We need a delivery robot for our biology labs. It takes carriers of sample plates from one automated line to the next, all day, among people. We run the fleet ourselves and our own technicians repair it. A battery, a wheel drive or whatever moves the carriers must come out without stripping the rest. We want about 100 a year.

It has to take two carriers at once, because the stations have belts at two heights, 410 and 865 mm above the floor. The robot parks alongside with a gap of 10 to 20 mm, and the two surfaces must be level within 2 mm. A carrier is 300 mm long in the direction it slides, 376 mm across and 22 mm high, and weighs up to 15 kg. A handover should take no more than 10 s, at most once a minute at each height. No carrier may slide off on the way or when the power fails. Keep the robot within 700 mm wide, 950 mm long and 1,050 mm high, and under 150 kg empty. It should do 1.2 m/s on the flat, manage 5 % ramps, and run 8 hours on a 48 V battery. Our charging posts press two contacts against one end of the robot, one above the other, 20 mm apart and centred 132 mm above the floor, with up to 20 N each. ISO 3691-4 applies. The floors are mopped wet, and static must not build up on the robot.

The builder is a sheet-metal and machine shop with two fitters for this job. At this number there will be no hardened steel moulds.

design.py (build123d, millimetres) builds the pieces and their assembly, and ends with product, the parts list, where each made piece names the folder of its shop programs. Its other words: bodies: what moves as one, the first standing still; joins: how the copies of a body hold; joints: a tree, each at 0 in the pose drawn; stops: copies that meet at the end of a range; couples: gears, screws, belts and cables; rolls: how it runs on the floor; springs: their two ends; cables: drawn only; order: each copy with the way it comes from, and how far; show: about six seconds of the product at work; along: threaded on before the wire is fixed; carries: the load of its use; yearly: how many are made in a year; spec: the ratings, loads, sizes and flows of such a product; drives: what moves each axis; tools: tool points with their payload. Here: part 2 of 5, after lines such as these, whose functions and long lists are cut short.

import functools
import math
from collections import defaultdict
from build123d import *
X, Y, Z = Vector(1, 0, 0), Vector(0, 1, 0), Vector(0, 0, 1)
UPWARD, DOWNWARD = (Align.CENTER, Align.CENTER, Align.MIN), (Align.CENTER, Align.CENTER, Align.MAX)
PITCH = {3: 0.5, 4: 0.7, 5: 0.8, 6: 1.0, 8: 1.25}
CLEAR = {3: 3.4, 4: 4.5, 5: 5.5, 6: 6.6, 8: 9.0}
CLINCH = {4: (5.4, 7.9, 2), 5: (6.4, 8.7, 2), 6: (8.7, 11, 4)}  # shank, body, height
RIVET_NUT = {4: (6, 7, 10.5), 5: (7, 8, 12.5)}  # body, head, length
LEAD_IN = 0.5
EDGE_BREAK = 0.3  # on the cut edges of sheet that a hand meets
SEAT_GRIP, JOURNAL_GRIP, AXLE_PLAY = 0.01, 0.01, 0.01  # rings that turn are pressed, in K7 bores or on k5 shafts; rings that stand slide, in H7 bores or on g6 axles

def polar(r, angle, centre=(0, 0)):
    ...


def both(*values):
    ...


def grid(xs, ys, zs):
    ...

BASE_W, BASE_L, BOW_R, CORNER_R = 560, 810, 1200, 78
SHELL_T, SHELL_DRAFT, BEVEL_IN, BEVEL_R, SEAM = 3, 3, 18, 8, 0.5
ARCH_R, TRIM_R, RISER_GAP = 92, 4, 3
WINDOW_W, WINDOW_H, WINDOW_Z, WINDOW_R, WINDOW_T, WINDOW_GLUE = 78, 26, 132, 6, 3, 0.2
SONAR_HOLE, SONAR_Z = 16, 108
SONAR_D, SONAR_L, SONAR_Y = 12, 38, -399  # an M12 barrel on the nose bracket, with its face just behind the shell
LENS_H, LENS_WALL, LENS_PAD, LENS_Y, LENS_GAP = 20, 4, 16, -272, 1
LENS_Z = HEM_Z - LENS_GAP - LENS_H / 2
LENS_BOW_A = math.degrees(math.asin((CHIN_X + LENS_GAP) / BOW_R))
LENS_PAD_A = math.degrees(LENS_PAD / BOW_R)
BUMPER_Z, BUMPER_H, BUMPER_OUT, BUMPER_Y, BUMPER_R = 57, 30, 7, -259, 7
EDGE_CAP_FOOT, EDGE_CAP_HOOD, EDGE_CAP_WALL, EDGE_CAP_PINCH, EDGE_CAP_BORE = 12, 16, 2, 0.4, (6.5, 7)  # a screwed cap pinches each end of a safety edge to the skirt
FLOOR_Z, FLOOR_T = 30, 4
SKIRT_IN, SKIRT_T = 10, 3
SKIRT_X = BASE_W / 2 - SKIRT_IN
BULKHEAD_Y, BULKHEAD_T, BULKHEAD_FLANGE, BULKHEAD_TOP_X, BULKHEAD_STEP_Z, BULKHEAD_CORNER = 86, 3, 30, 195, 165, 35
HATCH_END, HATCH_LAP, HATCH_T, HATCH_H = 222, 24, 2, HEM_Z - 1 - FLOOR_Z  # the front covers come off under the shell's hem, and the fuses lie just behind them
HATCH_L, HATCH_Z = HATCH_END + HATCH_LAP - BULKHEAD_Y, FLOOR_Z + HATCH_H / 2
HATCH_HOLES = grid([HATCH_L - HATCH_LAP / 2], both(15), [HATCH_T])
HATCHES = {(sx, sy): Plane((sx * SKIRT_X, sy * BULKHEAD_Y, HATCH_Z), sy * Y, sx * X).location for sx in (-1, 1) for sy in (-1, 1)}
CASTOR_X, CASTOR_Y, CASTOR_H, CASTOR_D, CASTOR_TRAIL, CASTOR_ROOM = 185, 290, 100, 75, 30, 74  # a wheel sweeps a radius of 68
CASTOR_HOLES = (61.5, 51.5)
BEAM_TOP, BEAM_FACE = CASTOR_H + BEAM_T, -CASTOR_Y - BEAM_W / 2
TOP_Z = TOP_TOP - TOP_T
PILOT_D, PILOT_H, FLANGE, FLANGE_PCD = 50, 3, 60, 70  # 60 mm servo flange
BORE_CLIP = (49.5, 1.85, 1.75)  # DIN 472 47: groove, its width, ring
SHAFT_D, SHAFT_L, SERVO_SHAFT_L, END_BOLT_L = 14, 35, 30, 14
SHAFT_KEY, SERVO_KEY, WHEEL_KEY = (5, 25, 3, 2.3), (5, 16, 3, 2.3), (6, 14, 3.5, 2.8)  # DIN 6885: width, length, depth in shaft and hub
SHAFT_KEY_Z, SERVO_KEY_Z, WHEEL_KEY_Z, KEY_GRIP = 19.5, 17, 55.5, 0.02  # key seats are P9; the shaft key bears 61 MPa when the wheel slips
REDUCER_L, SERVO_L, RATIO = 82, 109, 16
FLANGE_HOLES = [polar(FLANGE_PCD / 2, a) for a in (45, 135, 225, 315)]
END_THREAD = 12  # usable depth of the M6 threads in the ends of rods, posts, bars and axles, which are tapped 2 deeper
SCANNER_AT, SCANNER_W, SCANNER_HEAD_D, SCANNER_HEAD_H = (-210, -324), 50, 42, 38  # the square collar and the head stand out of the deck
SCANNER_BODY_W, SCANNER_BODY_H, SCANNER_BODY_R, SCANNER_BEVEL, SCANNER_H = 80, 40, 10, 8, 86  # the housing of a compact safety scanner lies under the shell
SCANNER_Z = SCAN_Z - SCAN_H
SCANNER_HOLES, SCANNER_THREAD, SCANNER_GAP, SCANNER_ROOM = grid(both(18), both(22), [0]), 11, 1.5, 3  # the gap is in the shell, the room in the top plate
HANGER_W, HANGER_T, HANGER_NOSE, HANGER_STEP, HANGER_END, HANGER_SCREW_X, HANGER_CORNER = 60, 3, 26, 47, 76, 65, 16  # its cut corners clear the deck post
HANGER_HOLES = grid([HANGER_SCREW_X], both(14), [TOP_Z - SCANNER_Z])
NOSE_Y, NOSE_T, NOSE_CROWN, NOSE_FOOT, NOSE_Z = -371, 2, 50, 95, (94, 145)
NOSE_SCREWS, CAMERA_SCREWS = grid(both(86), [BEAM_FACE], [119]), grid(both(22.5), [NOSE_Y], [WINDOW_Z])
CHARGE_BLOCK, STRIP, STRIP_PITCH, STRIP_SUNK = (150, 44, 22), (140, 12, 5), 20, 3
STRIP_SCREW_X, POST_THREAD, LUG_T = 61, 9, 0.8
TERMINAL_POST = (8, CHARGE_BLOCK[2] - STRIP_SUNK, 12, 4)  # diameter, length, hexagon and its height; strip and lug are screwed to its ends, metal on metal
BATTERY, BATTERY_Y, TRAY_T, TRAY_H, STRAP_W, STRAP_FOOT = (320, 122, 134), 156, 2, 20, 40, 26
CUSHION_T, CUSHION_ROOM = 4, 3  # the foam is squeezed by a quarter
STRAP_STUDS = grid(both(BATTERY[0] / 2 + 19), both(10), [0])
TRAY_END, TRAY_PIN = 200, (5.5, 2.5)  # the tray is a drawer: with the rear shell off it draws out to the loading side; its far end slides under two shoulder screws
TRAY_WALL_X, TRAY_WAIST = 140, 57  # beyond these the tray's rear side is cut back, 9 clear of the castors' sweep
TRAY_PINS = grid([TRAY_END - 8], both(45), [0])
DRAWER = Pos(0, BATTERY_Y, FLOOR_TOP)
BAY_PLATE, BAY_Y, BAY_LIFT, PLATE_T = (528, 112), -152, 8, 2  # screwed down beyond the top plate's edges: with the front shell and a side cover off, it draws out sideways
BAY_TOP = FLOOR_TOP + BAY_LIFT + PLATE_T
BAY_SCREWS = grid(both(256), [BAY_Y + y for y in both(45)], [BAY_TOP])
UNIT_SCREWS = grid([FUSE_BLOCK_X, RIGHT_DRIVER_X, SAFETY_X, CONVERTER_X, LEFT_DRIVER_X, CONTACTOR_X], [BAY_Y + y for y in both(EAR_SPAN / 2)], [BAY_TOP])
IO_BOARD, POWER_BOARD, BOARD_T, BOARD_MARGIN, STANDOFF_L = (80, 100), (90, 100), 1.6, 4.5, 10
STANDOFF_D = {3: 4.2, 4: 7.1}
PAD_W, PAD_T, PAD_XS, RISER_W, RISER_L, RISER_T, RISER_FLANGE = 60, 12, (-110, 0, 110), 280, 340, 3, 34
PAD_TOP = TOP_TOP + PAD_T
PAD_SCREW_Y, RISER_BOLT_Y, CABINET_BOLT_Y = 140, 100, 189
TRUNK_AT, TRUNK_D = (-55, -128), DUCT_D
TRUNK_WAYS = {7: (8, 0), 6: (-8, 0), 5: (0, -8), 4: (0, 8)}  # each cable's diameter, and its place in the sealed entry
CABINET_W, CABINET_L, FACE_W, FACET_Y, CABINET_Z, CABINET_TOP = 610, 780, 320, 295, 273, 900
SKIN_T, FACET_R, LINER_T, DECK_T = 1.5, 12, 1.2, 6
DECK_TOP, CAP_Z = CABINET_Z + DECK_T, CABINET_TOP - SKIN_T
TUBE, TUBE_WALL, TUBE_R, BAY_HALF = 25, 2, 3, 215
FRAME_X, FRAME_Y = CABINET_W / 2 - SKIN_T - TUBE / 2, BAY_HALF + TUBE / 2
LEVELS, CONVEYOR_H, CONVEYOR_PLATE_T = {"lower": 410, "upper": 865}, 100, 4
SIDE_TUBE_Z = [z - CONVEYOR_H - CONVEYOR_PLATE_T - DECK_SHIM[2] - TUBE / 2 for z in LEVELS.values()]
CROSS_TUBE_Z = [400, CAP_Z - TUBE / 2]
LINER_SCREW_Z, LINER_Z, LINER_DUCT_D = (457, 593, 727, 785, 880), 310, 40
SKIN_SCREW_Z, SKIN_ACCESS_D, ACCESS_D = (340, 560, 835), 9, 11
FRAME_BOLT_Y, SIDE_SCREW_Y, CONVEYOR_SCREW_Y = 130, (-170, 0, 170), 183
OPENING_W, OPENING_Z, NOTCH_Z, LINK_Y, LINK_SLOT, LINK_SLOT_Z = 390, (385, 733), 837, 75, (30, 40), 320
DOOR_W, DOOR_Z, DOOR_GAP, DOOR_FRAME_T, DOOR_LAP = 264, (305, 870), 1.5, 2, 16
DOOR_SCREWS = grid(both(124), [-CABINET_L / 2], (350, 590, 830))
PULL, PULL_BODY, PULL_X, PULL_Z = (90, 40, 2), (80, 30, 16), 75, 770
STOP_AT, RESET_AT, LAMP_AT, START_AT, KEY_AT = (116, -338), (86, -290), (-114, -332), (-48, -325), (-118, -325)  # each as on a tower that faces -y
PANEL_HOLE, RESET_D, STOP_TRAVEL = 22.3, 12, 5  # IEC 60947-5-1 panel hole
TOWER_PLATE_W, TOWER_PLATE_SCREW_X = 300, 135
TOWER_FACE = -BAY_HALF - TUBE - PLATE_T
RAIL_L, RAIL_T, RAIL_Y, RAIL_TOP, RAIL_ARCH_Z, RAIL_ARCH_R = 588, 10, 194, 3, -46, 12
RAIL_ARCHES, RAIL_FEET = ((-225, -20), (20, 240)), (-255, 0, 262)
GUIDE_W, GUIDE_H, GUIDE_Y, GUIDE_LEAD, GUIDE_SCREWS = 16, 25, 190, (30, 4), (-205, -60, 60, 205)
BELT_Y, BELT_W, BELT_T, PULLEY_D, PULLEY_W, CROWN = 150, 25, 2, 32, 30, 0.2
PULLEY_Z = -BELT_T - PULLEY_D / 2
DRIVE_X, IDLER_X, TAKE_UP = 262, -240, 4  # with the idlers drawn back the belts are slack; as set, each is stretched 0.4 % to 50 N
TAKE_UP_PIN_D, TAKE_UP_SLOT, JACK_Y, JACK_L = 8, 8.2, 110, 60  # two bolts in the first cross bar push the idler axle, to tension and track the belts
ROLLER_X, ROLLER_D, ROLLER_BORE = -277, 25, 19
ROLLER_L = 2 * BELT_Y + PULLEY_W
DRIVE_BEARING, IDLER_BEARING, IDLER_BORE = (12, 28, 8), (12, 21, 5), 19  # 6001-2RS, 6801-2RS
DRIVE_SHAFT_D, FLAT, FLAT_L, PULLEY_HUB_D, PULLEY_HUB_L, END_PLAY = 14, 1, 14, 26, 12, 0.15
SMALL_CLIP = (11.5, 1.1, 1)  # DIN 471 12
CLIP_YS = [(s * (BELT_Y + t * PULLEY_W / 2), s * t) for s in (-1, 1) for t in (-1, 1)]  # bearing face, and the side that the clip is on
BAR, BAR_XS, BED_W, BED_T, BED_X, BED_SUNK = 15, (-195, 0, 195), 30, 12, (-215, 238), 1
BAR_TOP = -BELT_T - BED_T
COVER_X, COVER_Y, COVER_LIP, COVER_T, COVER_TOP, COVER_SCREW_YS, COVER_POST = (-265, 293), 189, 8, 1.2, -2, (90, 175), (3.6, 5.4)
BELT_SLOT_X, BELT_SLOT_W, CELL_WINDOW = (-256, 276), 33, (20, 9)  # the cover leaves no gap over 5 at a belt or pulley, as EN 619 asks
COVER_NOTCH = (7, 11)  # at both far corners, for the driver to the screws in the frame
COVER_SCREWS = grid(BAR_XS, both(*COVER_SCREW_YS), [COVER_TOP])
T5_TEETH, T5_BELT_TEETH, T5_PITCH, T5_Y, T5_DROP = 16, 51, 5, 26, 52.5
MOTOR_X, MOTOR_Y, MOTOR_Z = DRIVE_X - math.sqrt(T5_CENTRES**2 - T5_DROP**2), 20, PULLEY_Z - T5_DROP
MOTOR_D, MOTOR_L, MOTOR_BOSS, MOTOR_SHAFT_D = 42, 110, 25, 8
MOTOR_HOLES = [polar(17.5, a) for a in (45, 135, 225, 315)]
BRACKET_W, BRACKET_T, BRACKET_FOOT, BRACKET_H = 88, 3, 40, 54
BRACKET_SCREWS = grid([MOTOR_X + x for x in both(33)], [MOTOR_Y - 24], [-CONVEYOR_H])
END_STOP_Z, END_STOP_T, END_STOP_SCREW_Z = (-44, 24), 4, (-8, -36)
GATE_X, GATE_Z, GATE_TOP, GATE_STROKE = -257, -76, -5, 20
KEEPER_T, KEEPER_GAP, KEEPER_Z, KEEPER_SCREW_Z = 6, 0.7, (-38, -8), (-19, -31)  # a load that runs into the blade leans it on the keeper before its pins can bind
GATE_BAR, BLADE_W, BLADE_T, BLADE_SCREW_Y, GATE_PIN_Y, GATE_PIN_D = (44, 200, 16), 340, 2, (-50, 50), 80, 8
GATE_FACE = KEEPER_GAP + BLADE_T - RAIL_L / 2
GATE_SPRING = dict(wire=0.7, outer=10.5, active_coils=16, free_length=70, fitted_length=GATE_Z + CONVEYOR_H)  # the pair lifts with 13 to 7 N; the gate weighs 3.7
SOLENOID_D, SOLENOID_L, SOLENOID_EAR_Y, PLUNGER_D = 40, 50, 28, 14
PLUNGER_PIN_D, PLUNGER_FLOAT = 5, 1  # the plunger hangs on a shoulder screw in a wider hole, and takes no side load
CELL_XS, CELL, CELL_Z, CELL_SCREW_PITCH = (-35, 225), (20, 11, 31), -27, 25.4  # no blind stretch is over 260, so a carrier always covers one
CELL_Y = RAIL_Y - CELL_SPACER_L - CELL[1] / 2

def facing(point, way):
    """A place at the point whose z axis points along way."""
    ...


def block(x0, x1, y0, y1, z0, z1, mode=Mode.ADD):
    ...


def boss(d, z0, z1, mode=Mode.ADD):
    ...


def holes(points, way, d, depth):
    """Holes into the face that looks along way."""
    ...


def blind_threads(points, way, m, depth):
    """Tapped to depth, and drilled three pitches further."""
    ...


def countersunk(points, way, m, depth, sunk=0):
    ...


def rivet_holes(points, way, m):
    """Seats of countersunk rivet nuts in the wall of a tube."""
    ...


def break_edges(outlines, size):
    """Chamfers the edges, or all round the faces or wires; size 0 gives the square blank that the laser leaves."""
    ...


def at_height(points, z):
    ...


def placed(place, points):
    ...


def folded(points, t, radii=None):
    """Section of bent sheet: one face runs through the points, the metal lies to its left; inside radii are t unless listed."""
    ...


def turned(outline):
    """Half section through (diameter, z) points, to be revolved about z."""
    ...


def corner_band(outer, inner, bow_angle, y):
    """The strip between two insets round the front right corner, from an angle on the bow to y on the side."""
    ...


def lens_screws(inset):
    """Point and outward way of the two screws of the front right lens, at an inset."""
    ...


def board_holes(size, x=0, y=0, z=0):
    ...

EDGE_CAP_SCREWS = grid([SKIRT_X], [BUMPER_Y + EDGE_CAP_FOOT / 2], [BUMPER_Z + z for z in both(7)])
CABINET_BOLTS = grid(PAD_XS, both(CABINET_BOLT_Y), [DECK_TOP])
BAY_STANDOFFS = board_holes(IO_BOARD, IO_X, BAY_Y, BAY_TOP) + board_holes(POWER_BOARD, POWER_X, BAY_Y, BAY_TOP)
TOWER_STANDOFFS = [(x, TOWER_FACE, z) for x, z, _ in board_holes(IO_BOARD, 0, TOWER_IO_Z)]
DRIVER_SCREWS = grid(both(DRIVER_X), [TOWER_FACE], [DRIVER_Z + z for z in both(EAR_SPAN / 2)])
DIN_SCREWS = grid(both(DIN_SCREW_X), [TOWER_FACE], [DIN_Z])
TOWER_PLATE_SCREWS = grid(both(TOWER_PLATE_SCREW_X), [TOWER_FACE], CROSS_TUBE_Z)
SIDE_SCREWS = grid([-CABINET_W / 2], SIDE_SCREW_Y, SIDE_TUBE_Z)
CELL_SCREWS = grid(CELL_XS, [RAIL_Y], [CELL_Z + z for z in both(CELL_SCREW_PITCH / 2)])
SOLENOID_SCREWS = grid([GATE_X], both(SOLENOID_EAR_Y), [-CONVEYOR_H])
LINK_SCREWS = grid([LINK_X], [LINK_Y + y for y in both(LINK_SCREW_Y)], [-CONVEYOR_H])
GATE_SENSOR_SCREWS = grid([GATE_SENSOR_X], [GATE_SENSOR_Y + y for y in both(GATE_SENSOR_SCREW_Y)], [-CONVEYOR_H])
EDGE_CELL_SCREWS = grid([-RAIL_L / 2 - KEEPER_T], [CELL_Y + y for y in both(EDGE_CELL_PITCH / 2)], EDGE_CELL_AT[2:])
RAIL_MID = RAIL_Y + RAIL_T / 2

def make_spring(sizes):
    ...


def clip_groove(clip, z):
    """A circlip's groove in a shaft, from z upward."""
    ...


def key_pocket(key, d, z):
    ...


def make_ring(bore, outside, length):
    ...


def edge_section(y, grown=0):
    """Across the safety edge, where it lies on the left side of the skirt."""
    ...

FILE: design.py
def make_edge_cap():
    outside, inside = edge_section(BUMPER_Y + EDGE_CAP_FOOT, EDGE_CAP_WALL), edge_section(BUMPER_Y, -EDGE_CAP_PINCH)
    with BuildPart() as cap:
        extrude(outside, EDGE_CAP_FOOT + EDGE_CAP_HOOD, dir=-Y)
        extrude(inside, EDGE_CAP_HOOD, dir=-Y, mode=Mode.SUBTRACT)
        with Locations(*[facing((BASE_W / 2 + BUMPER_OUT + EDGE_CAP_WALL, y, z), X) for _, y, z in EDGE_CAP_SCREWS]):
            CounterBoreHole(CLEAR[3] / 2, EDGE_CAP_BORE[0] / 2, EDGE_CAP_BORE[1])
    return cap.part


def make_camera_window():
    with BuildPart() as window:
        with BuildSketch():
            RectangleRounded(WINDOW_W - 2 * WINDOW_GLUE, WINDOW_H - 2 * WINDOW_GLUE, WINDOW_R - WINDOW_GLUE)
        extrude(amount=WINDOW_T)
    return window.part


def make_corner_lens():
    with BuildPart() as lens:
        with BuildSketch(Plane.XY.offset(LENS_Z - LENS_H / 2)):
            add(corner_band(0, SKIRT_IN, LENS_BOW_A, LENS_Y))
            add(corner_band(LENS_WALL, 2 * SKIRT_IN, LENS_BOW_A + LENS_PAD_A, LENS_Y - LENS_PAD), mode=Mode.SUBTRACT)
        extrude(amount=LENS_H)
        for point, way in lens_screws(-1):
            holes([point], way, CLEAR[3], SKIRT_IN + 2)
    return lens.part


def make_scanner_hanger():
    rise = TOP_Z - SCANNER_Z
    with BuildPart() as hanger:
        extrude(Plane.XZ * folded([(HANGER_END, rise), (HANGER_STEP, rise), (HANGER_STEP, 0), (-HANGER_NOSE, 0)], HANGER_T), HANGER_W / 2, both=True)
        chamfer(hanger.edges().filter_by(Axis.Z).group_by(Axis.X)[-1], HANGER_CORNER)
        holes(SCANNER_HOLES, Z, CLEAR[4], HANGER_T)
        holes(HANGER_HOLES, Z, CLEAR[4], HANGER_T)
    return hanger.part


def make_nose_bracket():
    half = [(NOSE_CROWN, NOSE_Y), (NOSE_CROWN, BEAM_FACE - NOSE_T), (NOSE_FOOT, BEAM_FACE - NOSE_T)]
    with BuildPart() as bracket:
        extrude(Pos(0, 0, NOSE_Z[0]) * folded([*[(-x, y) for x, y in half[::-1]], *half], NOSE_T), NOSE_Z[1] - NOSE_Z[0], dir=Z)
        holes(NOSE_SCREWS, Y, CLEAR[4], NOSE_T)
        holes(CAMERA_SCREWS, -Y, CLEAR[3], NOSE_T)
        holes([(0, NOSE_Y, SONAR_Z)], -Y, SONAR_D + 0.2, NOSE_T)
    return bracket.part


STRIP_SCREWS = grid(both(STRIP_SCREW_X), both(STRIP_PITCH / 2), [CHARGE_BLOCK[2] - STRIP_SUNK])
BLOCK_THREADS = [(x, 0, 0) for x, _, _ in CAMERA_SCREWS]


def make_charging_block():
    with BuildPart() as insulator:
        with BuildSketch():
            RectangleRounded(*CHARGE_BLOCK[:2], TRIM_R)
        extrude(amount=CHARGE_BLOCK[2])
        with BuildSketch(Plane.XY.offset(CHARGE_BLOCK[2])):
            with GridLocations(0, STRIP_PITCH, 1, 2):
                SlotOverall(STRIP[0] + 0.4, STRIP[1] + 0.4)
        extrude(amount=-STRIP_SUNK, mode=Mode.SUBTRACT)
        holes(STRIP_SCREWS, Z, TERMINAL_POST[0] + 0.2, CHARGE_BLOCK[2])
        blind_threads(BLOCK_THREADS, -Z, 3, 9)
    return insulator.part


def make_charging_strip():
    with BuildPart() as strip:
        with BuildSketch():
            SlotOverall(*STRIP[:2])
        extrude(amount=STRIP[2])
        countersunk(grid(both(STRIP_SCREW_X), [0], [STRIP[2]]), Z, 4, STRIP[2])
    return strip.part


TERMINAL_POST_OUTLINE = [(TERMINAL_POST[0], 0), (TERMINAL_POST[0], TERMINAL_POST[1] - 0.3), (TERMINAL_POST[0] - 0.6, TERMINAL_POST[1])]


def make_terminal_post():
    _, length, across, head = TERMINAL_POST
    with BuildPart() as post:
        revolve(turned([(0, 0), *TERMINAL_POST_OUTLINE, (0, length)]))
        hexagon(across, -head, 0)
        boss(4 - PITCH[4], -head, length, Mode.SUBTRACT)
        holes([(0, 0, length)], Z, 4, POST_THREAD)
        holes([(0, 0, -head)], -Z, 4, POST_THREAD)
    return post.part


def make_battery_tray(edge_break=EDGE_BREAK):
    half, face, root = BATTERY[1] / 2 + 2 * TRAY_T, -SKIRT_X - TRAY_T, 3 * TRAY_T
    start, (x, y, _), slot = face + 2 * root, TRAY_PINS[1], TRAY_PIN[0] + 0.3
    front = DRAWER.inverse() * HATCHES[-1, 1]
    with BuildPart() as tray:
        extrude(Plane.YZ.offset(start) * folded([(-half, TRAY_H), (-half, 0), (half, 0), (half, TRAY_H)], TRAY_T), TRAY_END - start, dir=X)
        extrude(Plane.XZ * folded([(face, root), (face, 0), (start, 0)], TRAY_T), TRAY_WAIST, both=True)
        for x0 in (-BASE_W - TRAY_WALL_X, TRAY_WALL_X):
            block(x0, x0 + BASE_W, TRAY_WAIST, half, 0, TRAY_H, Mode.SUBTRACT)
        block(face, -SKIRT_X, BULKHEAD_Y - BATTERY_Y, BULKHEAD_Y + HATCH_L - BATTERY_Y, root, HATCH_H - FLOOR_T)  # its front is the fourth side cover
        fillet(tray.edges().filter_by(Axis.X).group_by(Axis.Z)[-1], 2)
        break_edges(tray.faces().sort_by(Axis.X)[0].edges().filter_by_position(Axis.Z, root + 1, HATCH_H), edge_break)
        holes(placed(front, HATCH_HOLES), -X, CLEAR[4], TRAY_T)
        holes(STRAP_STUDS, -Z, 4, TRAY_T)
        with BuildSketch():
            with Locations(*grid([TRAY_END], both(y), [0])):
                SlotCenterToCenter(2 * (TRAY_END - x + 1), slot)
                Rectangle(1.2 * slot, 1.2 * slot, rotation=45)  # lead-in
        extrude(amount=TRAY_T, mode=Mode.SUBTRACT)
    return tray.part


def make_battery_strap():
    x, top = BATTERY[0] / 2 + 0.5, BATTERY[2] + CUSHION_ROOM
    half = [(x, top), (x, 0), (x + STRAP_FOOT, 0)]
    with BuildPart() as strap:
        extrude(Plane.XZ * folded([*[(-x, z) for x, z in half[::-1]], *half], TRAY_T), STRAP_W / 2, both=True)
        holes(STRAP_STUDS, -Z, CLEAR[4], TRAY_T)
    return strap.part


def make_battery_cushion():
    with BuildPart() as cushion:
        Box(BATTERY[0] - 20, STRAP_W, CUSHION_T, align=UPWARD)
    return cushion.part


def make_base_electrics_plate():
    with BuildPart() as plate:
        with BuildSketch(Plane((0, BAY_Y, BAY_TOP))):
            RectangleRounded(*BAY_PLATE, 4)
        extrude(amount=-PLATE_T)
        holes(BAY_SCREWS, Z, CLEAR[4], PLATE_T)
        holes(UNIT_SCREWS, Z, CLINCH[4][0], PLATE_T)
        holes(BAY_STANDOFFS, Z, STANDOFF_D[3], PLATE_T)
    return plate.part


def bare_board(size):
    with BuildPart() as board:
        Box(*size, BOARD_T, align=UPWARD)
        holes(board_holes(size), -Z, 3.2, BOARD_T)
    return board.part


def make_power_board():
    return bare_board(POWER_BOARD)


def make_io_board():
    return bare_board(IO_BOARD)


# ---------------------------------------------------------------- riser and cabinet


def make_pad():
    with BuildPart() as pad:
        Box(PAD_W, RISER_L, PAD_T, align=UPWARD)
        holes(grid([0], both(PAD_SCREW_Y), [0]), -Z, 6, PAD_T)
        holes(grid([0], both(RISER_BOLT_Y), [0]), -Z, 8, PAD_T)
    return pad.part


def make_riser():
    under = CABINET_Z - RISER_T
    half = [(RISER_L / 2, PAD_TOP), (RISER_L / 2, under), (RISER_L / 2 + RISER_FLANGE, under)]
    with BuildPart() as riser:
        extrude(Plane.YZ * folded([*[(-y, z) for y, z in half[::-1]], *half], RISER_T), RISER_W / 2, both=True)
        holes(grid(PAD_XS, both(RISER_BOLT_Y), [PAD_TOP]), -Z, CLEAR[8], RISER_T)
        holes(at_height(CABINET_BOLTS, CABINET_Z), Z, CLEAR[8], RISER_T)
        holes([(*TRUNK_AT, PAD_TOP)], -Z, TRUNK_D, RISER_T)
    return riser.part


def make_riser_side():
    with BuildPart() as side:
        with BuildSketch() as outline:
            Rectangle(RISER_L - 2 * RISER_T, CABINET_Z - PAD_TOP - RISER_T, align=(Align.CENTER, Align.MIN))
            chamfer(outline.vertices().group_by(Axis.Y)[0], 2 * RISER_T)
        extrude(amount=RISER_T)
    return side.part


def tower_corners(inset):
    """Corners of the front tower's facets, from the right side to the left."""
    slant = math.atan2(CABINET_L / 2 - FACET_Y, (CABINET_W - FACE_W) / 2)
    half = [(CABINET_W / 2 - inset, -FACET_Y + inset * math.tan(math.pi / 4 - slant / 2)), (FACE_W / 2 - inset * math.tan(slant / 2), inset - CABINET_L / 2)]
    return [*half, *[(-x, y) for x, y in half[::-1]]]


def make_cabinet_floor(edge_break=EDGE_BREAK):
    inset = SKIN_T + SEAM
    with BuildPart() as floor:
        with BuildSketch(Plane.XY.offset(CABINET_Z)) as outline:
            Polygon(*tower_corners(inset)[::-1], *[(-x, -y) for x, y in tower_corners(inset)[::-1]], align=None)
            fillet(outline.vertices(), FACET_R - SEAM)
        extrude(amount=DECK_T)
        break_edges(floor.faces().sort_by(Axis.Z)[:1], edge_break)
        holes(CABINET_BOLTS, Z, CLEAR[8], DECK_T)
        holes(grid(both(FRAME_X), both(FRAME_BOLT_Y), [DECK_TOP]), Z, CLEAR[6], DECK_T)
        holes([(*TRUNK_AT, DECK_TOP)], Z, TRUNK_D, DECK_T)
    return floor.part


def tube_section():
    with BuildSketch() as section:
        RectangleRounded(TUBE, TUBE, TUBE_R)
        RectangleRounded(TUBE - 2 * TUBE_WALL, TUBE - 2 * TUBE_WALL, TUBE_R - TUBE_WALL, mode=Mode.SUBTRACT)
    return section.sketch


def make_frame_post():
    with BuildPart() as post:
        extrude(Pos(0, 0, DECK_TOP) * tube_section(), CAP_Z - DECK_TOP)
        rivet_holes(grid([0], [TUBE / 2], LINER_SCREW_Z), Y, 4)
        holes(grid([0], [TUBE / 2], SKIN_SCREW_Z), Y, SKIN_ACCESS_D, TUBE_WALL)  # the screw's head passes, and bears on the far wall
        holes(grid([0], [-TUBE / 2], SKIN_SCREW_Z), -Y, CLEAR[4], TUBE_WALL)
    return post.part


def make_side_tube():
    with BuildPart() as tube:
        extrude(Plane.XZ * tube_section(), BAY_HALF, both=True)
        holes(grid([0], both(FRAME_BOLT_Y), [TUBE / 2]), Z, CLEAR[6], TUBE)
        holes(grid([0], both(FRAME_BOLT_Y), [TUBE / 2]), Z, ACCESS_D, TUBE_WALL)  # the bolt's head passes, and bears on the lower wall
        rivet_holes(grid([0], both(CONVEYOR_SCREW_Y), [TUBE / 2]), Z, 5)
        rivet_holes(grid([-TUBE / 2], SIDE_SCREW_Y, [0]), -X, 4)
    return tube.part


def make_cross_tube():
    with BuildPart() as tube:
        extrude(Plane.YZ * tube_section(), FRAME_X - TUBE / 2, both=True)
        rivet_holes(grid(both(TOWER_PLATE_SCREW_X), [-TUBE / 2], [0]), -Y, 4)
    return tube.part


def make_tower_skin(edge_break=EDGE_BREAK):
    back, lip = -BAY_HALF - TUBE, FRAME_X - TUBE / 2
    line = [(-lip, back), (-CABINET_W / 2, back), *tower_corners(0)[::-1], (CABINET_W / 2, back), (lip, back)]
    with BuildPart() as skin:
        extrude(Pos(0, 0, CABINET_Z) * folded(line, SKIN_T, [SKIN_T, *[FACET_R] * 4, SKIN_T]), CAP_Z - CABINET_Z, dir=Z)
        block(-CABINET_W, CABINET_W, back - 3 * SKIN_T, back, CABINET_Z, DECK_TOP + 1, Mode.SUBTRACT)  # the lips pass over the floor
        with BuildSketch(Plane((0, -CABINET_L / 2, sum(DOOR_Z) / 2), X, -Y)):
            RectangleRounded(DOOR_W, DOOR_Z[1] - DOOR_Z[0], 3)
        extrude(amount=-SKIN_T, mode=Mode.SUBTRACT)
        break_edges([skin.faces().sort_by(Axis.Z)[0], *skin.faces().sort_by(Axis.Y)[0].inner_wires()], edge_break)  # hem and door opening
        holes(grid(both(FRAME_X), [back], SKIN_SCREW_Z), Y, CLINCH[4][0], SKIN_T)
    return skin.part


def tower_cap(panel_holes, edge_break):
    back = LINER_T - BAY_HALF
    with BuildPart() as cap:
        with BuildSketch(Plane.XY.offset(CAP_Z)) as outline:
            Polygon((-CABINET_W / 2, back), *tower_corners(0)[::-1], (CABINET_W / 2, back), align=None)
            fillet(outline.vertices().sort_by(Axis.Y)[:4], FACET_R + SKIN_T)
            for at, d in [(STOP_AT, PANEL_HOLE), (RESET_AT, RESET_D + 0.2), *panel_holes]:
                with Locations(at):
                    Circle(d / 2, mode=Mode.SUBTRACT)
        extrude(amount=SKIN_T)
        break_edges([cap.faces().sort_by(Axis.Z)[-1].outer_wire()], edge_break)
    return cap.part


def make_front_cap(edge_break=EDGE_BREAK):
    return tower_cap([(LAMP_AT, PANEL_HOLE)], edge_break)


def make_rear_cap(edge_break=EDGE_BREAK):
    return tower_cap([(START_AT, PANEL_HOLE), (KEY_AT, PANEL_HOLE)], edge_break)


def make_door_frame():
    height = DOOR_Z[1] - DOOR_Z[0]
    with BuildPart() as frame:
        with BuildSketch(Plane((0, SKIN_T - CABINET_L / 2, sum(DOOR_Z) / 2), X, -Y)):
            RectangleRounded(DOOR_W + 2 * DOOR_LAP, height + 2 * DOOR_LAP, 4)
            RectangleRounded(DOOR_W - 2 * DOOR_LAP, height - 2 * DOOR_LAP, 4, mode=Mode.SUBTRACT)
        extrude(amount=-DOOR_FRAME_T)
        holes(DOOR_SCREWS, -Y, CLINCH[4][0], SKIN_T + DOOR_FRAME_T)
    return frame.part

def make_service_panel(edge_break=EDGE_BREAK):
    middle = sum(DOOR_Z) / 2
    with BuildPart() as panel:
        with BuildSketch(Plane((0, -CABINET_L / 2, middle), X, -Y)):
            RectangleRounded(DOOR_W - 2 * DOOR_GAP, DOOR_Z[1] - DOOR_Z[0] - 2 * DOOR_GAP, 2)
            with Locations(*grid(both(PULL_X), [PULL_Z - middle], [0])):
                Rectangle(PULL_BODY[0] + 0.3, PULL_BODY[1] + 0.3, mode=Mode.SUBTRACT)
        extrude(amount=-SKIN_T)
        break_edges([face.outer_wire() for face in panel.faces().filter_by(Axis.Y)], edge_break)
        holes(DOOR_SCREWS, -Y, CLEAR[4], SKIN_T)
    return panel.part


LINER_SPANS = [(LINER_Z, SIDE_TUBE_Z[1] - TUBE / 2 - SEAM), (SIDE_TUBE_Z[1] + TUBE / 2 + SEAM, CAP_Z - SEAM)]


def liner_screws(z0, z1):
    return grid(both(FRAME_X), [LINER_T - BAY_HALF], [z for z in LINER_SCREW_Z if z0 < z < z1])


def bay_liner(z0, z1, level, edge_break=0):
    with BuildPart() as liner:
        block(-FRAME_X - TUBE / 2 + SEAM, FRAME_X + TUBE / 2 - SEAM, -BAY_HALF, LINER_T - BAY_HALF, z0, z1)
        break_edges(liner.faces().sort_by(Axis.Y)[-1:], edge_break)
        holes(liner_screws(z0, z1), Y, CLEAR[4], LINER_T)
        holes([(MOTOR_X, -BAY_HALF, level + MOTOR_Z)], -Y, LINER_DUCT_D, LINER_T)
    return liner.part


def make_lower_liner():
    return bay_liner(*LINER_SPANS[0], LEVELS["lower"])


def make_upper_liner(edge_break=EDGE_BREAK):
    return bay_liner(*LINER_SPANS[1], LEVELS["upper"], edge_break)


def side_wall(link, edge_break):
    with BuildPart() as panel:
        with BuildSketch(Plane.YZ.offset(-CABINET_W / 2)):
            with Locations((0, (CABINET_Z + CAP_Z) / 2)):
                Rectangle(2 * (BAY_HALF + TUBE - SEAM), CAP_Z - CABINET_Z)
            with Locations((0, CABINET_TOP)):
                RectangleRounded(2 * (BAY_HALF - LINER_T), 2 * (CABINET_TOP - NOTCH_Z), 3, mode=Mode.SUBTRACT)
            with Locations((0, sum(OPENING_Z) / 2)):
                RectangleRounded(OPENING_W, OPENING_Z[1] - OPENING_Z[0], 3, mode=Mode.SUBTRACT)
            if link:
                with Locations((LINK_Y, LINK_SLOT_Z)):
                    RectangleRounded(*LINK_SLOT, 2, mode=Mode.SUBTRACT)
        extrude(amount=SKIN_T)
        break_edges(panel.faces().filter_by(Axis.X), edge_break)
        holes(SIDE_SCREWS, -X, CLEAR[4], SKIN_T)
    return panel.part


def make_side_panel(edge_break=EDGE_BREAK):
    return side_wall(link=True, edge_break=edge_break)


def make_far_side_panel(edge_break=EDGE_BREAK):
    return side_wall(link=False, edge_break=edge_break)


def make_tower_plate():
    with BuildPart() as plate:
        with BuildSketch(Plane((0, TOWER_FACE, sum(CROSS_TUBE_Z) / 2), X, -Y)):
            RectangleRounded(TOWER_PLATE_W, CROSS_TUBE_Z[1] - CROSS_TUBE_Z[0] + TUBE - 5, 4)
        extrude(amount=-PLATE_T)
        holes(TOWER_PLATE_SCREWS, -Y, CLEAR[4], PLATE_T)
        holes(DRIVER_SCREWS + DIN_SCREWS, -Y, CLINCH[4][0], PLATE_T)
        holes(TOWER_STANDOFFS, -Y, STANDOFF_D[3], PLATE_T)
    return plate.part


# ---------------------------------------------------------------- conveyor


def make_conveyor_plate():
    top, t, edge = -CONVEYOR_H, CONVEYOR_PLATE_T, FRAME_X + 10
    with BuildPart() as plate:
        with BuildSketch(Plane.XY.offset(top)):
            RectangleRounded(2 * edge, 2 * (RAIL_Y + RAIL_T + 5), 4)
        extrude(amount=-t)
        holes(grid(both(FRAME_X), both(CONVEYOR_SCREW_Y), [top]) + grid(RAIL_FEET, both(RAIL_MID), [top]), Z, CLEAR[5], t)
        holes(grid([GATE_X], both(GATE_PIN_Y), [top]), Z, 6.2, t)
        holes([(GATE_X, 0, top)], Z, SOLENOID_D + 1, t)
        holes(BRACKET_SCREWS, Z, CLINCH[5][0], t)
        holes(SOLENOID_SCREWS, Z, 4, t)
        holes(LINK_SCREWS + GATE_SENSOR_SCREWS, Z, 3, t)
    return plate.part


RAIL_BOLT_HOLES = [(ROLLER_X, -ROLLER_D / 2), *[(x, BAR_TOP - BAR / 2) for x in BAR_XS]]
RAIL_SEAT_D, RAIL_LIP_D, RAIL_THREAD = DRIVE_BEARING[1], 24, 11  # H7: the rails slide onto the bearings by hand


def side_rail(s):
    """The rail on the side s of y."""
    with BuildPart() as rail:
        with BuildSketch(Plane.XZ.offset(-s * RAIL_MID)):
            with Locations((0, (RAIL_TOP - CONVEYOR_H) / 2)):
                Rectangle(RAIL_L, RAIL_TOP + CONVEYOR_H)
            for x0, x1 in RAIL_ARCHES:
                with Locations(((x0 + x1) / 2, -CONVEYOR_H)):
                    RectangleRounded(x1 - x0, 2 * (CONVEYOR_H + RAIL_ARCH_Z), RAIL_ARCH_R, mode=Mode.SUBTRACT)
            with Locations((IDLER_X, PULLEY_Z)):
                SlotCenterToCenter(2 * TAKE_UP, TAKE_UP_SLOT, mode=Mode.SUBTRACT)
            with Locations(*RAIL_BOLT_HOLES):
                Circle(CLEAR[6] / 2, mode=Mode.SUBTRACT)
        extrude(amount=RAIL_T / 2, both=True)
        with Locations(facing((DRIVE_X, s * RAIL_Y, PULLEY_Z), -s * Y)):
            CounterSinkHole(RAIL_SEAT_D / 2, RAIL_SEAT_D / 2 + LEAD_IN, DRIVE_BEARING[2], 90)
            Hole(RAIL_LIP_D / 2, RAIL_T)
        blind_threads(grid(RAIL_FEET, [s * RAIL_MID], [-CONVEYOR_H]), -Z, 5, RAIL_THREAD)
        blind_threads(grid(GUIDE_SCREWS, [s * RAIL_MID], [RAIL_TOP]), Z, 4, RAIL_THREAD)
        blind_threads(grid([RAIL_L / 2], [s * RAIL_MID], END_STOP_SCREW_Z), X, 4, RAIL_THREAD - 2)
        blind_threads(grid([-RAIL_L / 2], [s * RAIL_MID], KEEPER_SCREW_Z), -X, 4, RAIL_THREAD - 2)
        if s > 0:
            holes(CELL_SCREWS, -Y, 3, RAIL_T)
    return rail.part


def make_front_rail():
    return side_rail(-1)


def make_rear_rail():
    return side_rail(1)


JACK_THREADS = grid([BAR / 2], both(JACK_Y), [PULLEY_Z - BAR_TOP + BAR / 2])


def make_cross_bar():
    with BuildPart() as bar:
        Box(BAR, 2 * RAIL_Y, BAR)
        for s in (-1, 1):
            blind_threads([(0, s * RAIL_Y, 0)], s * Y, 6, END_THREAD)
        holes(grid([0], both(BELT_Y), [BAR / 2]), Z, 4, BAR)
        holes(grid([0], both(*COVER_SCREW_YS), [BAR / 2]), Z, 3, BAR)
        holes(JACK_THREADS, X, 4, BAR)
    return bar.part


def make_belt_bed():
    with BuildPart() as bed:
        block(*BED_X, -BED_W / 2, BED_W / 2, 0, BED_T)
        countersunk(grid(BAR_XS, [0], [BED_T]), Z, 4, BED_T, BED_SUNK)  # the belt runs clear of the heads
    return bed.part


def make_deck_cover():
    (start, end), foot, (deep, wide) = COVER_X, COVER_TOP - COVER_LIP, COVER_NOTCH
    with BuildPart() as cover:
        extrude(Plane.YZ.offset(start) * folded([(COVER_Y, foot), (COVER_Y, COVER_TOP), (-COVER_Y, COVER_TOP), (-COVER_Y, foot)], COVER_T), end - deep - start, dir=X)
        extrude(Plane.XZ * folded([(end, foot), (end, COVER_TOP), (end - deep, COVER_TOP)], COVER_T), COVER_Y - wide, both=True)
        with BuildSketch(Plane.XY.offset(COVER_TOP)):
            with Locations(*grid([sum(BELT_SLOT_X) / 2], both(BELT_Y), [0])):
                RectangleRounded(BELT_SLOT_X[1] - BELT_SLOT_X[0], BELT_SLOT_W, 1)
            with Locations(*grid(CELL_XS, [CELL_Y - 1], [0])):
                RectangleRounded(*CELL_WINDOW, 2)
        extrude(amount=-COVER_T, mode=Mode.SUBTRACT)
        holes(COVER_SCREWS, Z, COVER_POST[1], COVER_T)
    return cover.part


GUIDE_OUTLINE = [(x * s, y) for s, run in ((1, 1), (-1, -1)) for x, y in [(RAIL_L / 2 - GUIDE_LEAD[0], 0), (RAIL_L / 2, GUIDE_LEAD[1]), (RAIL_L / 2, GUIDE_W)][::run]]
GUIDE_HOLES, GUIDE_BORE = grid(GUIDE_SCREWS, [RAIL_MID - GUIDE_Y], [GUIDE_H]), (8, 8)


def make_load_guide():
    with BuildPart() as guide:
        with BuildSketch():
            Polygon(*GUIDE_OUTLINE, align=None)
        extrude(amount=GUIDE_H)
        with Locations(*GUIDE_HOLES):
            CounterBoreHole(CLEAR[4] / 2, GUIDE_BORE[0] / 2, GUIDE_BORE[1])
    return guide.part


END_BAR_Y = RAIL_Y + RAIL_T + 4
END_STOP_SCREWS = grid([RAIL_L / 2 + END_STOP_T], both(RAIL_MID), END_STOP_SCREW_Z)


def make_end_stop():
    with BuildPart() as stop:
        with BuildSketch(Plane((RAIL_L / 2, 0, sum(END_STOP_Z) / 2), Y, X)):
            RectangleRounded(2 * END_BAR_Y, END_STOP_Z[1] - END_STOP_Z[0], 3)
        extrude(amount=END_STOP_T)
        holes(END_STOP_SCREWS, X, CLEAR[4], END_STOP_T)
    return stop.part


SHOULDER, JOURNAL_D = RAIL_Y - END_PLAY, DRIVE_BEARING[0] + JOURNAL_GRIP
JOURNAL_END = SHOULDER + DRIVE_BEARING[2]
SHAFT_END_OUTLINE = [(DRIVE_SHAFT_D, SHOULDER), (JOURNAL_D, SHOULDER), (JOURNAL_D, JOURNAL_END - LEAD_IN), (JOURNAL_D - 2 * LEAD_IN, JOURNAL_END)]
SET_SCREW_Z = PULLEY_W / 2 + PULLEY_HUB_L / 2
FLATS = [*both(BELT_Y - SET_SCREW_Z), T5_Y + 3]


def make_drive_shaft():
    with BuildPart() as shaft:
        revolve(turned([(0, -JOURNAL_END), *[(d, -z) for d, z in SHAFT_END_OUTLINE[::-1]], *SHAFT_END_OUTLINE, (0, JOURNAL_END)]))
        with Locations(*grid([DRIVE_SHAFT_D - FLAT], [0], FLATS)):
            Box(DRIVE_SHAFT_D, DRIVE_SHAFT_D, FLAT_L, mode=Mode.SUBTRACT)
    return shaft.part


CROWNED = [(PULLEY_D - 2 * CROWN, -PULLEY_W / 2), (PULLEY_D, -PULLEY_W / 4), (PULLEY_D, PULLEY_W / 4), (PULLEY_D - 2 * CROWN, PULLEY_W / 2)]
PULLEY_END = PULLEY_W / 2 + PULLEY_HUB_L
DRIVE_PULLEY_OUTLINE = [*CROWNED, (PULLEY_HUB_D, PULLEY_W / 2), (PULLEY_HUB_D, PULLEY_END - LEAD_IN), (PULLEY_HUB_D - 2 * LEAD_IN, PULLEY_END)]


def make_drive_pulley():
    with BuildPart() as pulley:
        revolve(turned([(DRIVE_SHAFT_D, -PULLEY_W / 2), *DRIVE_PULLEY_OUTLINE, (DRIVE_SHAFT_D + 2 * LEAD_IN, PULLEY_END), (DRIVE_SHAFT_D, PULLEY_END - LEAD_IN)]))
        holes([(PULLEY_HUB_D / 2, 0, SET_SCREW_Z)], X, 5, PULLEY_HUB_D / 2)
    return pulley.part


def bearing_seat(end):
    """Seat of an idler bearing in the end of a pulley or roller, from its mouth inward."""
    d, width = IDLER_BEARING[1] - SEAT_GRIP, IDLER_BEARING[2]
    return [(d + 0.6, end), (d, end - 0.3), (d, end - width), (IDLER_BORE, end - width)]


def make_idler_pulley():
    seat = bearing_seat(PULLEY_W / 2)
    with BuildPart() as pulley:
        revolve(turned([*CROWNED, *seat, *[(d, -z) for d, z in seat[::-1]]]))
    return pulley.part


def make_mouth_roller():
    seat = bearing_seat(ROLLER_L / 2)
    with BuildPart() as roller:
        revolve(turned([(ROLLER_D, -ROLLER_L / 2), (ROLLER_D, ROLLER_L / 2), *seat, *[(d, -z) for d, z in seat[::-1]]]))
    return roller.part


IDLER_AXLE_D = IDLER_BEARING[0] - AXLE_PLAY
GROOVE_ZS = [y if side > 0 else y - SMALL_CLIP[1] for y, side in CLIP_YS]


def make_idler_axle():
    with BuildPart() as axle:
        boss(IDLER_AXLE_D, -RAIL_Y, RAIL_Y)
        chamfer(axle.edges().filter_by(GeomType.CIRCLE), LEAD_IN)
        for z in GROOVE_ZS:
            clip_groove(SMALL_CLIP, z)
        for s in (-1, 1):
            blind_threads([(0, 0, s * RAIL_Y)], s * Z, 6, END_THREAD + 2)
    return axle.part


def make_motor_bracket():
    face, foot = MOTOR_Y + BRACKET_T, -CONVEYOR_H
    with BuildPart() as bracket:
        extrude(Plane.YZ.offset(MOTOR_X) * folded([(face - BRACKET_FOOT, foot), (face, foot), (face, foot + BRACKET_H)], BRACKET_T), BRACKET_W / 2, both=True)
        holes([(MOTOR_X, face, MOTOR_Z)], Y, MOTOR_BOSS + 0.3, BRACKET_T)
        holes([(MOTOR_X + x, face, MOTOR_Z + z) for x, z in MOTOR_HOLES], Y, CLEAR[3], BRACKET_T)
        with BuildSketch(Plane.XY.offset(foot)):  # slots to tension the toothed belt
            with Locations(*at_height(BRACKET_SCREWS, 0)):
                SlotCenterToCenter(6, CLEAR[5])
        extrude(amount=BRACKET_T, mode=Mode.SUBTRACT)
    return bracket.part


BAR_HEAD = GATE_Z + GATE_BAR[2]
BLADE_SCREWS = grid([GATE_FACE], BLADE_SCREW_Y, [GATE_Z + GATE_BAR[2] / 2])
GATE_BORE = GATE_PIN_D + 0.4  # leaves room for the pins' spacing and the acetal's growth
KEEPER_HOLES = grid([-RAIL_L / 2 - KEEPER_T], both(RAIL_MID), KEEPER_SCREW_Z)


def make_gate_bar():
    with BuildPart() as bar:
        block(GATE_FACE, GATE_FACE + GATE_BAR[0], -GATE_BAR[1] / 2, GATE_BAR[1] / 2, GATE_Z, BAR_HEAD)
        holes(grid([GATE_X], both(GATE_PIN_Y), [BAR_HEAD]), Z, GATE_BORE, GATE_BAR[2])
        holes([(GATE_X, 0, BAR_HEAD)], Z, PLUNGER_PIN_D + PLUNGER_FLOAT, GATE_BAR[2])
        blind_threads(BLADE_SCREWS, -X, 4, END_THREAD)
    return bar.part


def make_gate_blade():
    with BuildPart() as blade:
        with BuildSketch(Plane((GATE_FACE, 0, (GATE_Z + GATE_TOP) / 2), Y, X)):
            RectangleRounded(BLADE_W, GATE_TOP - GATE_Z, 4)
        extrude(amount=-BLADE_T)
        holes(BLADE_SCREWS, X, CLEAR[4], BLADE_T)
    return blade.part


def make_gate_keeper():
    with BuildPart() as keeper:
        block(-RAIL_L / 2 - KEEPER_T, -RAIL_L / 2, *both(END_BAR_Y), *KEEPER_Z)
        holes(KEEPER_HOLES, -X, CLEAR[4], KEEPER_T)
        holes(EDGE_CELL_SCREWS, -X, 3, KEEPER_T)
    return keeper.part


def make_gate_spring():
    return make_spring(GATE_SPRING)


# ---------------------------------------------------------------- standard parts

CAP_HEAD = {3: (5.5, 2.5), 4: (7, 3), 5: (8.5, 4), 6: (10, 5), 8: (13, 6)}  # diameter, key
BUTTON_HEAD = {3: (5.7, 1.65, 2), 4: (7.6, 2.2, 2.5), 5: (9.5, 2.75, 3), 6: (10.5, 3.3, 4), 8: (14, 4.4, 5)}  # diameter, height, key
LOCK_NUT = {4: (7, 3.2, 5), 6: (10, 5.2, 7), 8: (13, 6.8, 9.2)}  # across flats, height of the hexagon and of the collar
BUTTON_FLANGE = {4: (9.4, 0.8), 6: (13.6, 1.2)}  # ISO 7380-2: diameter, height


def hexagon(af, z0, z1, mode=Mode.ADD):
    extrude(Pos(0, 0, z0) * Face(Wire.make_polygon([polar(af / math.sqrt(3), a) for a in range(0, 360, 60)])), z1 - z0, dir=Z, mode=mode)


def make_screw(standard, m, length):
    with BuildPart() as screw:
        boss(m, -length, 0)
        chamfer(screw.edges().group_by(Axis.Z)[0], 0.6 * PITCH[m])
        if standard == "ISO4762":
            boss(CAP_HEAD[m][0], 0, m)
            hexagon(CAP_HEAD[m][1], m / 2, m, Mode.SUBTRACT)
        elif standard in ("ISO7380", "ISO7380-2"):
            d, h, key = BUTTON_HEAD[m]
            with BuildSketch(Plane.XZ):
                with BuildLine():
                    Polyline((0.65 * key, h), (0, h), (0, 0), (d / 2, 0), (d / 2, 0.15 * h))
                    RadiusArc((d / 2, 0.15 * h), (0.65 * key, h), -0.6 * d)
                make_face()
            revolve()
            if standard == "ISO7380-2":
                boss(BUTTON_FLANGE[m][0], 0, BUTTON_FLANGE[m][1])
            hexagon(key, 0.35 * h, h, Mode.SUBTRACT)
        elif standard == "ISO4017":
            hexagon(LOCK_NUT[m][0], 0, 0.7 * m)
        elif standard == "wafer":
            boss(7, 0, 0.8)
            hexagon(1.5, -0.8, 0.8, Mode.SUBTRACT)
        elif standard == "ISO10642":
            Cone(m / 2, 1.12 * m, 0.62 * m, align=DOWNWARD)
            hexagon(BUTTON_HEAD[m][2], -0.4 * m, 0, Mode.SUBTRACT)
        else:
            hexagon(m / 2, -m / 2, 0, Mode.SUBTRACT)
    return screw.part


def make_nut(m, af, height):
    with BuildPart() as nut:
        hexagon(af, 0, height)
        boss(m, 0, height, Mode.SUBTRACT)
    return nut.part


def make_lock_nut(m):
    af, height, top = LOCK_NUT[m]
    with BuildPart() as nut:
        add(make_nut(m, af, height))
        revolve(turned([(m, height), (0.94 * af, height), (0.8 * af, top), (m, top)]))
    return nut.part


def make_clinch_nut(m):
    shank, body, height = CLINCH[m]
    with BuildPart() as nut:
        revolve(turned([(m, -0.9), (shank, -0.9), (shank, 0), (body, 0), (body, height), (m, height)]))
    return nut.part


def make_rivet_nut(m):
    body, head, length = RIVET_NUT[m]
    with BuildPart() as nut:
        revolve(turned([(m + 0.6, 0), (head, 0), (body, (body - head) / 2), (body, -length), (m, -length), (m, -length / 2), (m + 0.6, -length / 2)]))
    return nut.part


def make_inner_ring(size):
    return make_ring(size[0], size[0] + 0.32 * (size[1] - size[0]), size[2])


def make_outer_ring(size):
    """With its balls and seals, which lie 0.3 under the faces."""
    bore, d, width = size
    seal, rim = bore + 0.32 * (d - bore) + 0.1, d - 0.3 * (d - bore)
    with BuildPart() as ring:
        revolve(turned([(seal, 0.3), (rim, 0.3), (rim, 0), (d, 0), (d, width), (rim, width), (rim, width - 0.3), (seal, width - 0.3)]))
    return ring.part


def make_shaft_circlip(clip, back, lug, lug_w, gap, eye):
    inner, across = clip[0] / 2, (gap + lug_w) / 2
    with BuildPart() as ring:
        with BuildSketch() as flat:
            with Locations((0, 0.2 * back)):
                Circle(inner + 0.8 * back)
            with Locations(*grid(both(across), [-0.6 * inner], [0])):
                Rectangle(lug_w, inner + lug, align=(Align.CENTER, Align.MAX))
            Circle(inner + lug, mode=Mode.INTERSECT)
            Circle(inner, mode=Mode.SUBTRACT)
            Rectangle(gap, inner + 2 * lug, align=(Align.CENTER, Align.MAX), mode=Mode.SUBTRACT)
            fillet(flat.vertices(), 0.15 * back)
            with Locations(*grid(both(across), [-math.sqrt((inner + lug - eye) ** 2 - across**2)], [0])):
                Circle(eye / 2, mode=Mode.SUBTRACT)
        extrude(amount=clip[2])
    return ring.part


def make_bore_circlip(back=4.4, lug=6.4, gap=7.3, eye=2.5):
    outer, across = BORE_CLIP[0] / 2, gap / 2 + eye
    reach = outer - lug + eye
    turn = math.asin(across / reach)
    with BuildPart() as ring:
        with BuildSketch() as flat:
            Circle(outer + back)
            with Locations((0, -0.2 * back)):
                Circle(outer - 0.8 * back, mode=Mode.SUBTRACT)
            with Locations(Rot(0, 0, math.degrees(turn)) * Pos(-gap / 4, -outer)):
                Rectangle(2 * eye + gap / 2, 2 * lug)
            mirror(about=Plane.YZ)
            Circle(outer, mode=Mode.INTERSECT)
            Rectangle(gap, 2 * outer, align=(Align.CENTER, Align.MAX), mode=Mode.SUBTRACT)
            fillet(flat.vertices(), 0.2 * back)
            with Locations(*grid(both(across), [-reach * math.cos(turn)], [0])):
                Circle(eye / 2, mode=Mode.SUBTRACT)
        extrude(amount=BORE_CLIP[2])
    return ring.part


def make_key(key):
    with BuildPart() as part:
        with BuildSketch():
            SlotOverall(key[1], key[0])
        extrude(amount=key[0])
    return part.part


def make_grommet(hole, t, wall=3, lip=2):
    bore, rim = hole - 2 * wall, hole + 2 * wall
    with BuildPart() as grommet:
        revolve(turned([(bore, lip), (rim, lip), (rim, 0), (hole, 0), (hole, -t), (rim, -t), (rim, -t - lip), (bore, -t - lip)]))
    return grommet.part


def make_cable_entry():
    with BuildPart() as entry:
        add(make_grommet(TRUNK_D, DECK_T))
        boss(TRUNK_D, -DECK_T - 2, -DECK_T)
        for d, at in TRUNK_WAYS.items():
            holes([(*at, -DECK_T)], Z, d, 2)
    return entry.part


def make_shoulder_screw(m, thread, d, length, head, height):
    with BuildPart() as screw:
        revolve(turned([(0, -thread), (m, -thread), (m, 0), (d, 0), (d, length), (head, length), (head, length + height), (0, length + height)]))
        hexagon(d / 2, length + 0.45 * height, length + height, Mode.SUBTRACT)
    return screw.part


def make_stud(m, length):
    with BuildPart() as stud:
        boss(m, 0, length)
        chamfer(stud.edges().group_by(Axis.Z)[-1], 0.6 * PITCH[m])
    return stud.part


HEXAGON_STANDOFF_MALE_M = 3  # both threads, major diameter
HEXAGON_STANDOFF_MALE_PITCH = 0.5  # thread pitch
HEXAGON_STANDOFF_MALE_L = 10  # length of the hexagon, the height that it gives
HEXAGON_STANDOFF_MALE_STUD = 6  # stud length
HEXAGON_STANDOFF_MALE_AF = 5.5  # width across flats
HEXAGON_STANDOFF_MALE_DEPTH = 6  # female thread depth


def make_hexagon_standoff_male_standoff():
    up, down = (Align.CENTER, Align.CENTER, Align.MIN), (Align.CENTER, Align.CENTER, Align.MAX)
    with BuildPart() as standoff:
        Cylinder(0.59 * HEXAGON_STANDOFF_MALE_AF, HEXAGON_STANDOFF_MALE_L, align=up)
        chamfer(standoff.edges().filter_by(GeomType.CIRCLE), 0.08 * HEXAGON_STANDOFF_MALE_AF)  # turned ends, which cut the hexagon's corners
        with BuildSketch():
            RegularPolygon(HEXAGON_STANDOFF_MALE_AF / 2, 6, major_radius=False, rotation=30)
        extrude(amount=HEXAGON_STANDOFF_MALE_L, mode=Mode.INTERSECT)
        with Locations((0, 0, HEXAGON_STANDOFF_MALE_L)):
            Cylinder(HEXAGON_STANDOFF_MALE_M / 2, HEXAGON_STANDOFF_MALE_DEPTH, align=down, mode=Mode.SUBTRACT)  # female thread, at its major diameter
        Cylinder(HEXAGON_STANDOFF_MALE_M / 2 - 0.65 * HEXAGON_STANDOFF_MALE_PITCH, 1.5 * HEXAGON_STANDOFF_MALE_PITCH, align=down)  # undercut
        with Locations((0, 0, -1.5 * HEXAGON_STANDOFF_MALE_PITCH)):
            Cylinder(HEXAGON_STANDOFF_MALE_M / 2, HEXAGON_STANDOFF_MALE_STUD - 1.5 * HEXAGON_STANDOFF_MALE_PITCH, align=down)  # stud
        chamfer(standoff.edges().group_by(Axis.Z)[0], 0.6 * HEXAGON_STANDOFF_MALE_PITCH)
    return standoff.part


LUG_L, LUG_BARREL = 12, 4


def make_ring_terminal():
    with BuildPart() as lug:
        boss(8.5, 0, LUG_T)
        block(0, LUG_L - 4, -1.5, 1.5, 0, LUG_T)
        holes([(0, 0, LUG_T)], Z, 4.3, LUG_T)
        with BuildSketch(Plane((LUG_L, 0, LUG_BARREL / 2), Y, X)):
            Circle(LUG_BARREL / 2)
            Circle(LUG_BARREL / 2 - LUG_T - 0.1, mode=Mode.SUBTRACT)
        extrude(amount=-5)
    return lug.part


# ---------------------------------------------------------------- bought units

CASTOR_AXLE, CASTOR_CROWN = (-CASTOR_TRAIL, 0, CASTOR_D / 2 - CASTOR_H), -11.5


def make_castor_plate():
    with BuildPart() as plate:
        with BuildSketch():
            RectangleRounded(77, 67, 6)
            with GridLocations(*CASTOR_HOLES, 2, 2):
                Circle(4.1, mode=Mode.SUBTRACT)
        extrude(amount=-2.5)
        revolve(turned([(0, -2.5), (36, -2.5), (46, -6.5), (10, -6.5), (10, -14.2), (15, -14.2), (10, -16.5), (0, -16.5)]))  # upper race and king pin
    return plate.part


def make_castor_fork():
    with BuildPart() as fork:
        extrude(Plane.YZ * folded([(18.5, -CASTOR_H), (18.5, CASTOR_CROWN), (-18.5, CASTOR_CROWN), (-18.5, -CASTOR_H)], 2.5), CASTOR_D, both=True)
        with BuildSketch(Plane.XZ) as legs:
            Polygon((25, CASTOR_CROWN), (-25, CASTOR_CROWN), (-CASTOR_TRAIL - 12, CASTOR_AXLE[2] - 11), (-CASTOR_TRAIL + 5, CASTOR_AXLE[2] - 11), (25, CASTOR_CROWN - 9), align=None)
            fillet(legs.vertices().group_by(Axis.Y)[0], 7)
        extrude(amount=CASTOR_D, both=True, mode=Mode.INTERSECT)
        revolve(turned([(0, CASTOR_CROWN), (50, CASTOR_CROWN), (46, -6.6), (0, -6.6)]))  # lower race
        boss(10.2, -20, 0, Mode.SUBTRACT)
        with Locations(facing(CASTOR_AXLE, Y)):
            Cylinder(4, 37)
    return fork.part


def make_castor_wheel():
    with BuildPart() as wheel:
        with Locations(facing(CASTOR_AXLE, Y)):
            Cylinder(CASTOR_D / 2, 25)
            fillet(wheel.edges().filter_by(GeomType.CIRCLE), 4)
            with Locations((0, 0, -12.5), (0, 0, 12.5)):  # rim and web lie in from the tread
                Cylinder(0.38 * CASTOR_D, 1.5, mode=Mode.SUBTRACT)
                Cylinder(0.33 * CASTOR_D, 15, mode=Mode.SUBTRACT)
            Cylinder(9.2, 31.6)
            Hole(4.1)
    return wheel.part


def make_reducer_housing():
    with BuildPart() as housing:
        with BuildSketch(Plane.XY.offset(-16), Plane.XY.offset(-REDUCER_L)):
            RectangleRounded(FLANGE, FLANGE, 4)
        extrude(amount=16)
        boss(FLANGE - 1, -REDUCER_L, 0)
        boss(PILOT_D, 0, PILOT_H)
        revolve(turned([(0, PILOT_H), (17.1, PILOT_H), (17.1, -12), (40.2, -12), (40.2, -46), (30, -46), (30, 3.5 - REDUCER_L), (PILOT_D, 3.5 - REDUCER_L), (PILOT_D, -REDUCER_L), (0, -REDUCER_L)]), mode=Mode.SUBTRACT)
        holes(at_height(FLANGE_HOLES, 0), Z, 5, 14)
        holes(at_height(FLANGE_HOLES, -REDUCER_L), -Z, 5, 14)
    return housing.part


def make_reducer_output():
    with BuildPart() as output:
        revolve(turned([(0, SHAFT_L), (SHAFT_D - 1, SHAFT_L), (SHAFT_D, SHAFT_L - 0.5), (SHAFT_D, 4), (17, 4), (17, -12.1), (40, -12.1), (40, -45.9), (0, -45.9)]))
        key_pocket(SHAFT_KEY, SHAFT_D, SHAFT_KEY_Z)
    return output.part


def make_reducer_input():
    with BuildPart() as coupling:
        boss(29.8, 6 - REDUCER_L, -46.1)
        boss(SHAFT_D, -REDUCER_L, SERVO_SHAFT_L + 1 - REDUCER_L, Mode.SUBTRACT)
        block(0, SHAFT_D / 2 + SERVO_KEY[3], -SERVO_KEY[0] / 2, SERVO_KEY[0] / 2, -REDUCER_L, SERVO_SHAFT_L - REDUCER_L, Mode.SUBTRACT)
    return coupling.part


SERVO_PLUGS = (-45, -95)  # power and brake, encoder


def make_servo_motor():
    with BuildPart() as motor:
        with BuildSketch():
            RectangleRounded(FLANGE, FLANGE, 4)
        extrude(amount=-SERVO_L)
        holes(at_height(FLANGE_HOLES, -7), Z, 15, SERVO_L)  # corners cut away for the screws
        holes(at_height(FLANGE_HOLES, 0), Z, CLEAR[5], 7)
        boss(PILOT_D, 0, PILOT_H)
        boss(SHAFT_D + 0.1, -40, PILOT_H, Mode.SUBTRACT)
        boss(20.2, -40, -10, Mode.SUBTRACT)
        for z in SERVO_PLUGS:
            block(-10, 10, FLANGE / 2, FLANGE / 2 + 14, z - 9, z + 9)
    return motor.part


def make_servo_shaft():
    with BuildPart() as shaft:
        boss(SHAFT_D, -39.9, SERVO_SHAFT_L)
        boss(20, -39.9, -10.1)
        key_pocket(SERVO_KEY, SHAFT_D, SERVO_KEY_Z)
    return shaft.part


def make_scanner():
    collar = SCANNER_H - SCANNER_HEAD_H
    with BuildPart() as scanner:
        with BuildSketch() as housing:
            Rectangle(SCANNER_BODY_W / 2, SCANNER_BODY_W, align=(Align.MIN, Align.CENTER))
            fillet(housing.vertices().group_by(Axis.X)[-1], SCANNER_BODY_R)
            Circle(SCANNER_BODY_W / 2)
        extrude(amount=SCANNER_BODY_H)
        chamfer(scanner.edges().group_by(Axis.Z)[-1], SCANNER_BEVEL)
        with BuildSketch(Plane.XY.offset(SCANNER_BODY_H - SCANNER_BEVEL)):
            RectangleRounded(SCANNER_W, SCANNER_W, 3)
        extrude(amount=collar - SCANNER_BODY_H + SCANNER_BEVEL)
        boss(SCANNER_HEAD_D, collar, SCANNER_H)
        fillet(scanner.edges().group_by(Axis.Z)[-1], 4)
        holes(SCANNER_HOLES, -Z, 4, SCANNER_THREAD)
    return scanner.part


def make_depth_camera():
    with BuildPart() as camera:
        with BuildSketch():
            RectangleRounded(90, 25, 10)
        extrude(amount=25)
        holes(grid((-29, -10, 10, 29), [0], [25]), Z, 10, 1)
        holes(BLOCK_THREADS, -Z, 3, 8)
    return camera.part
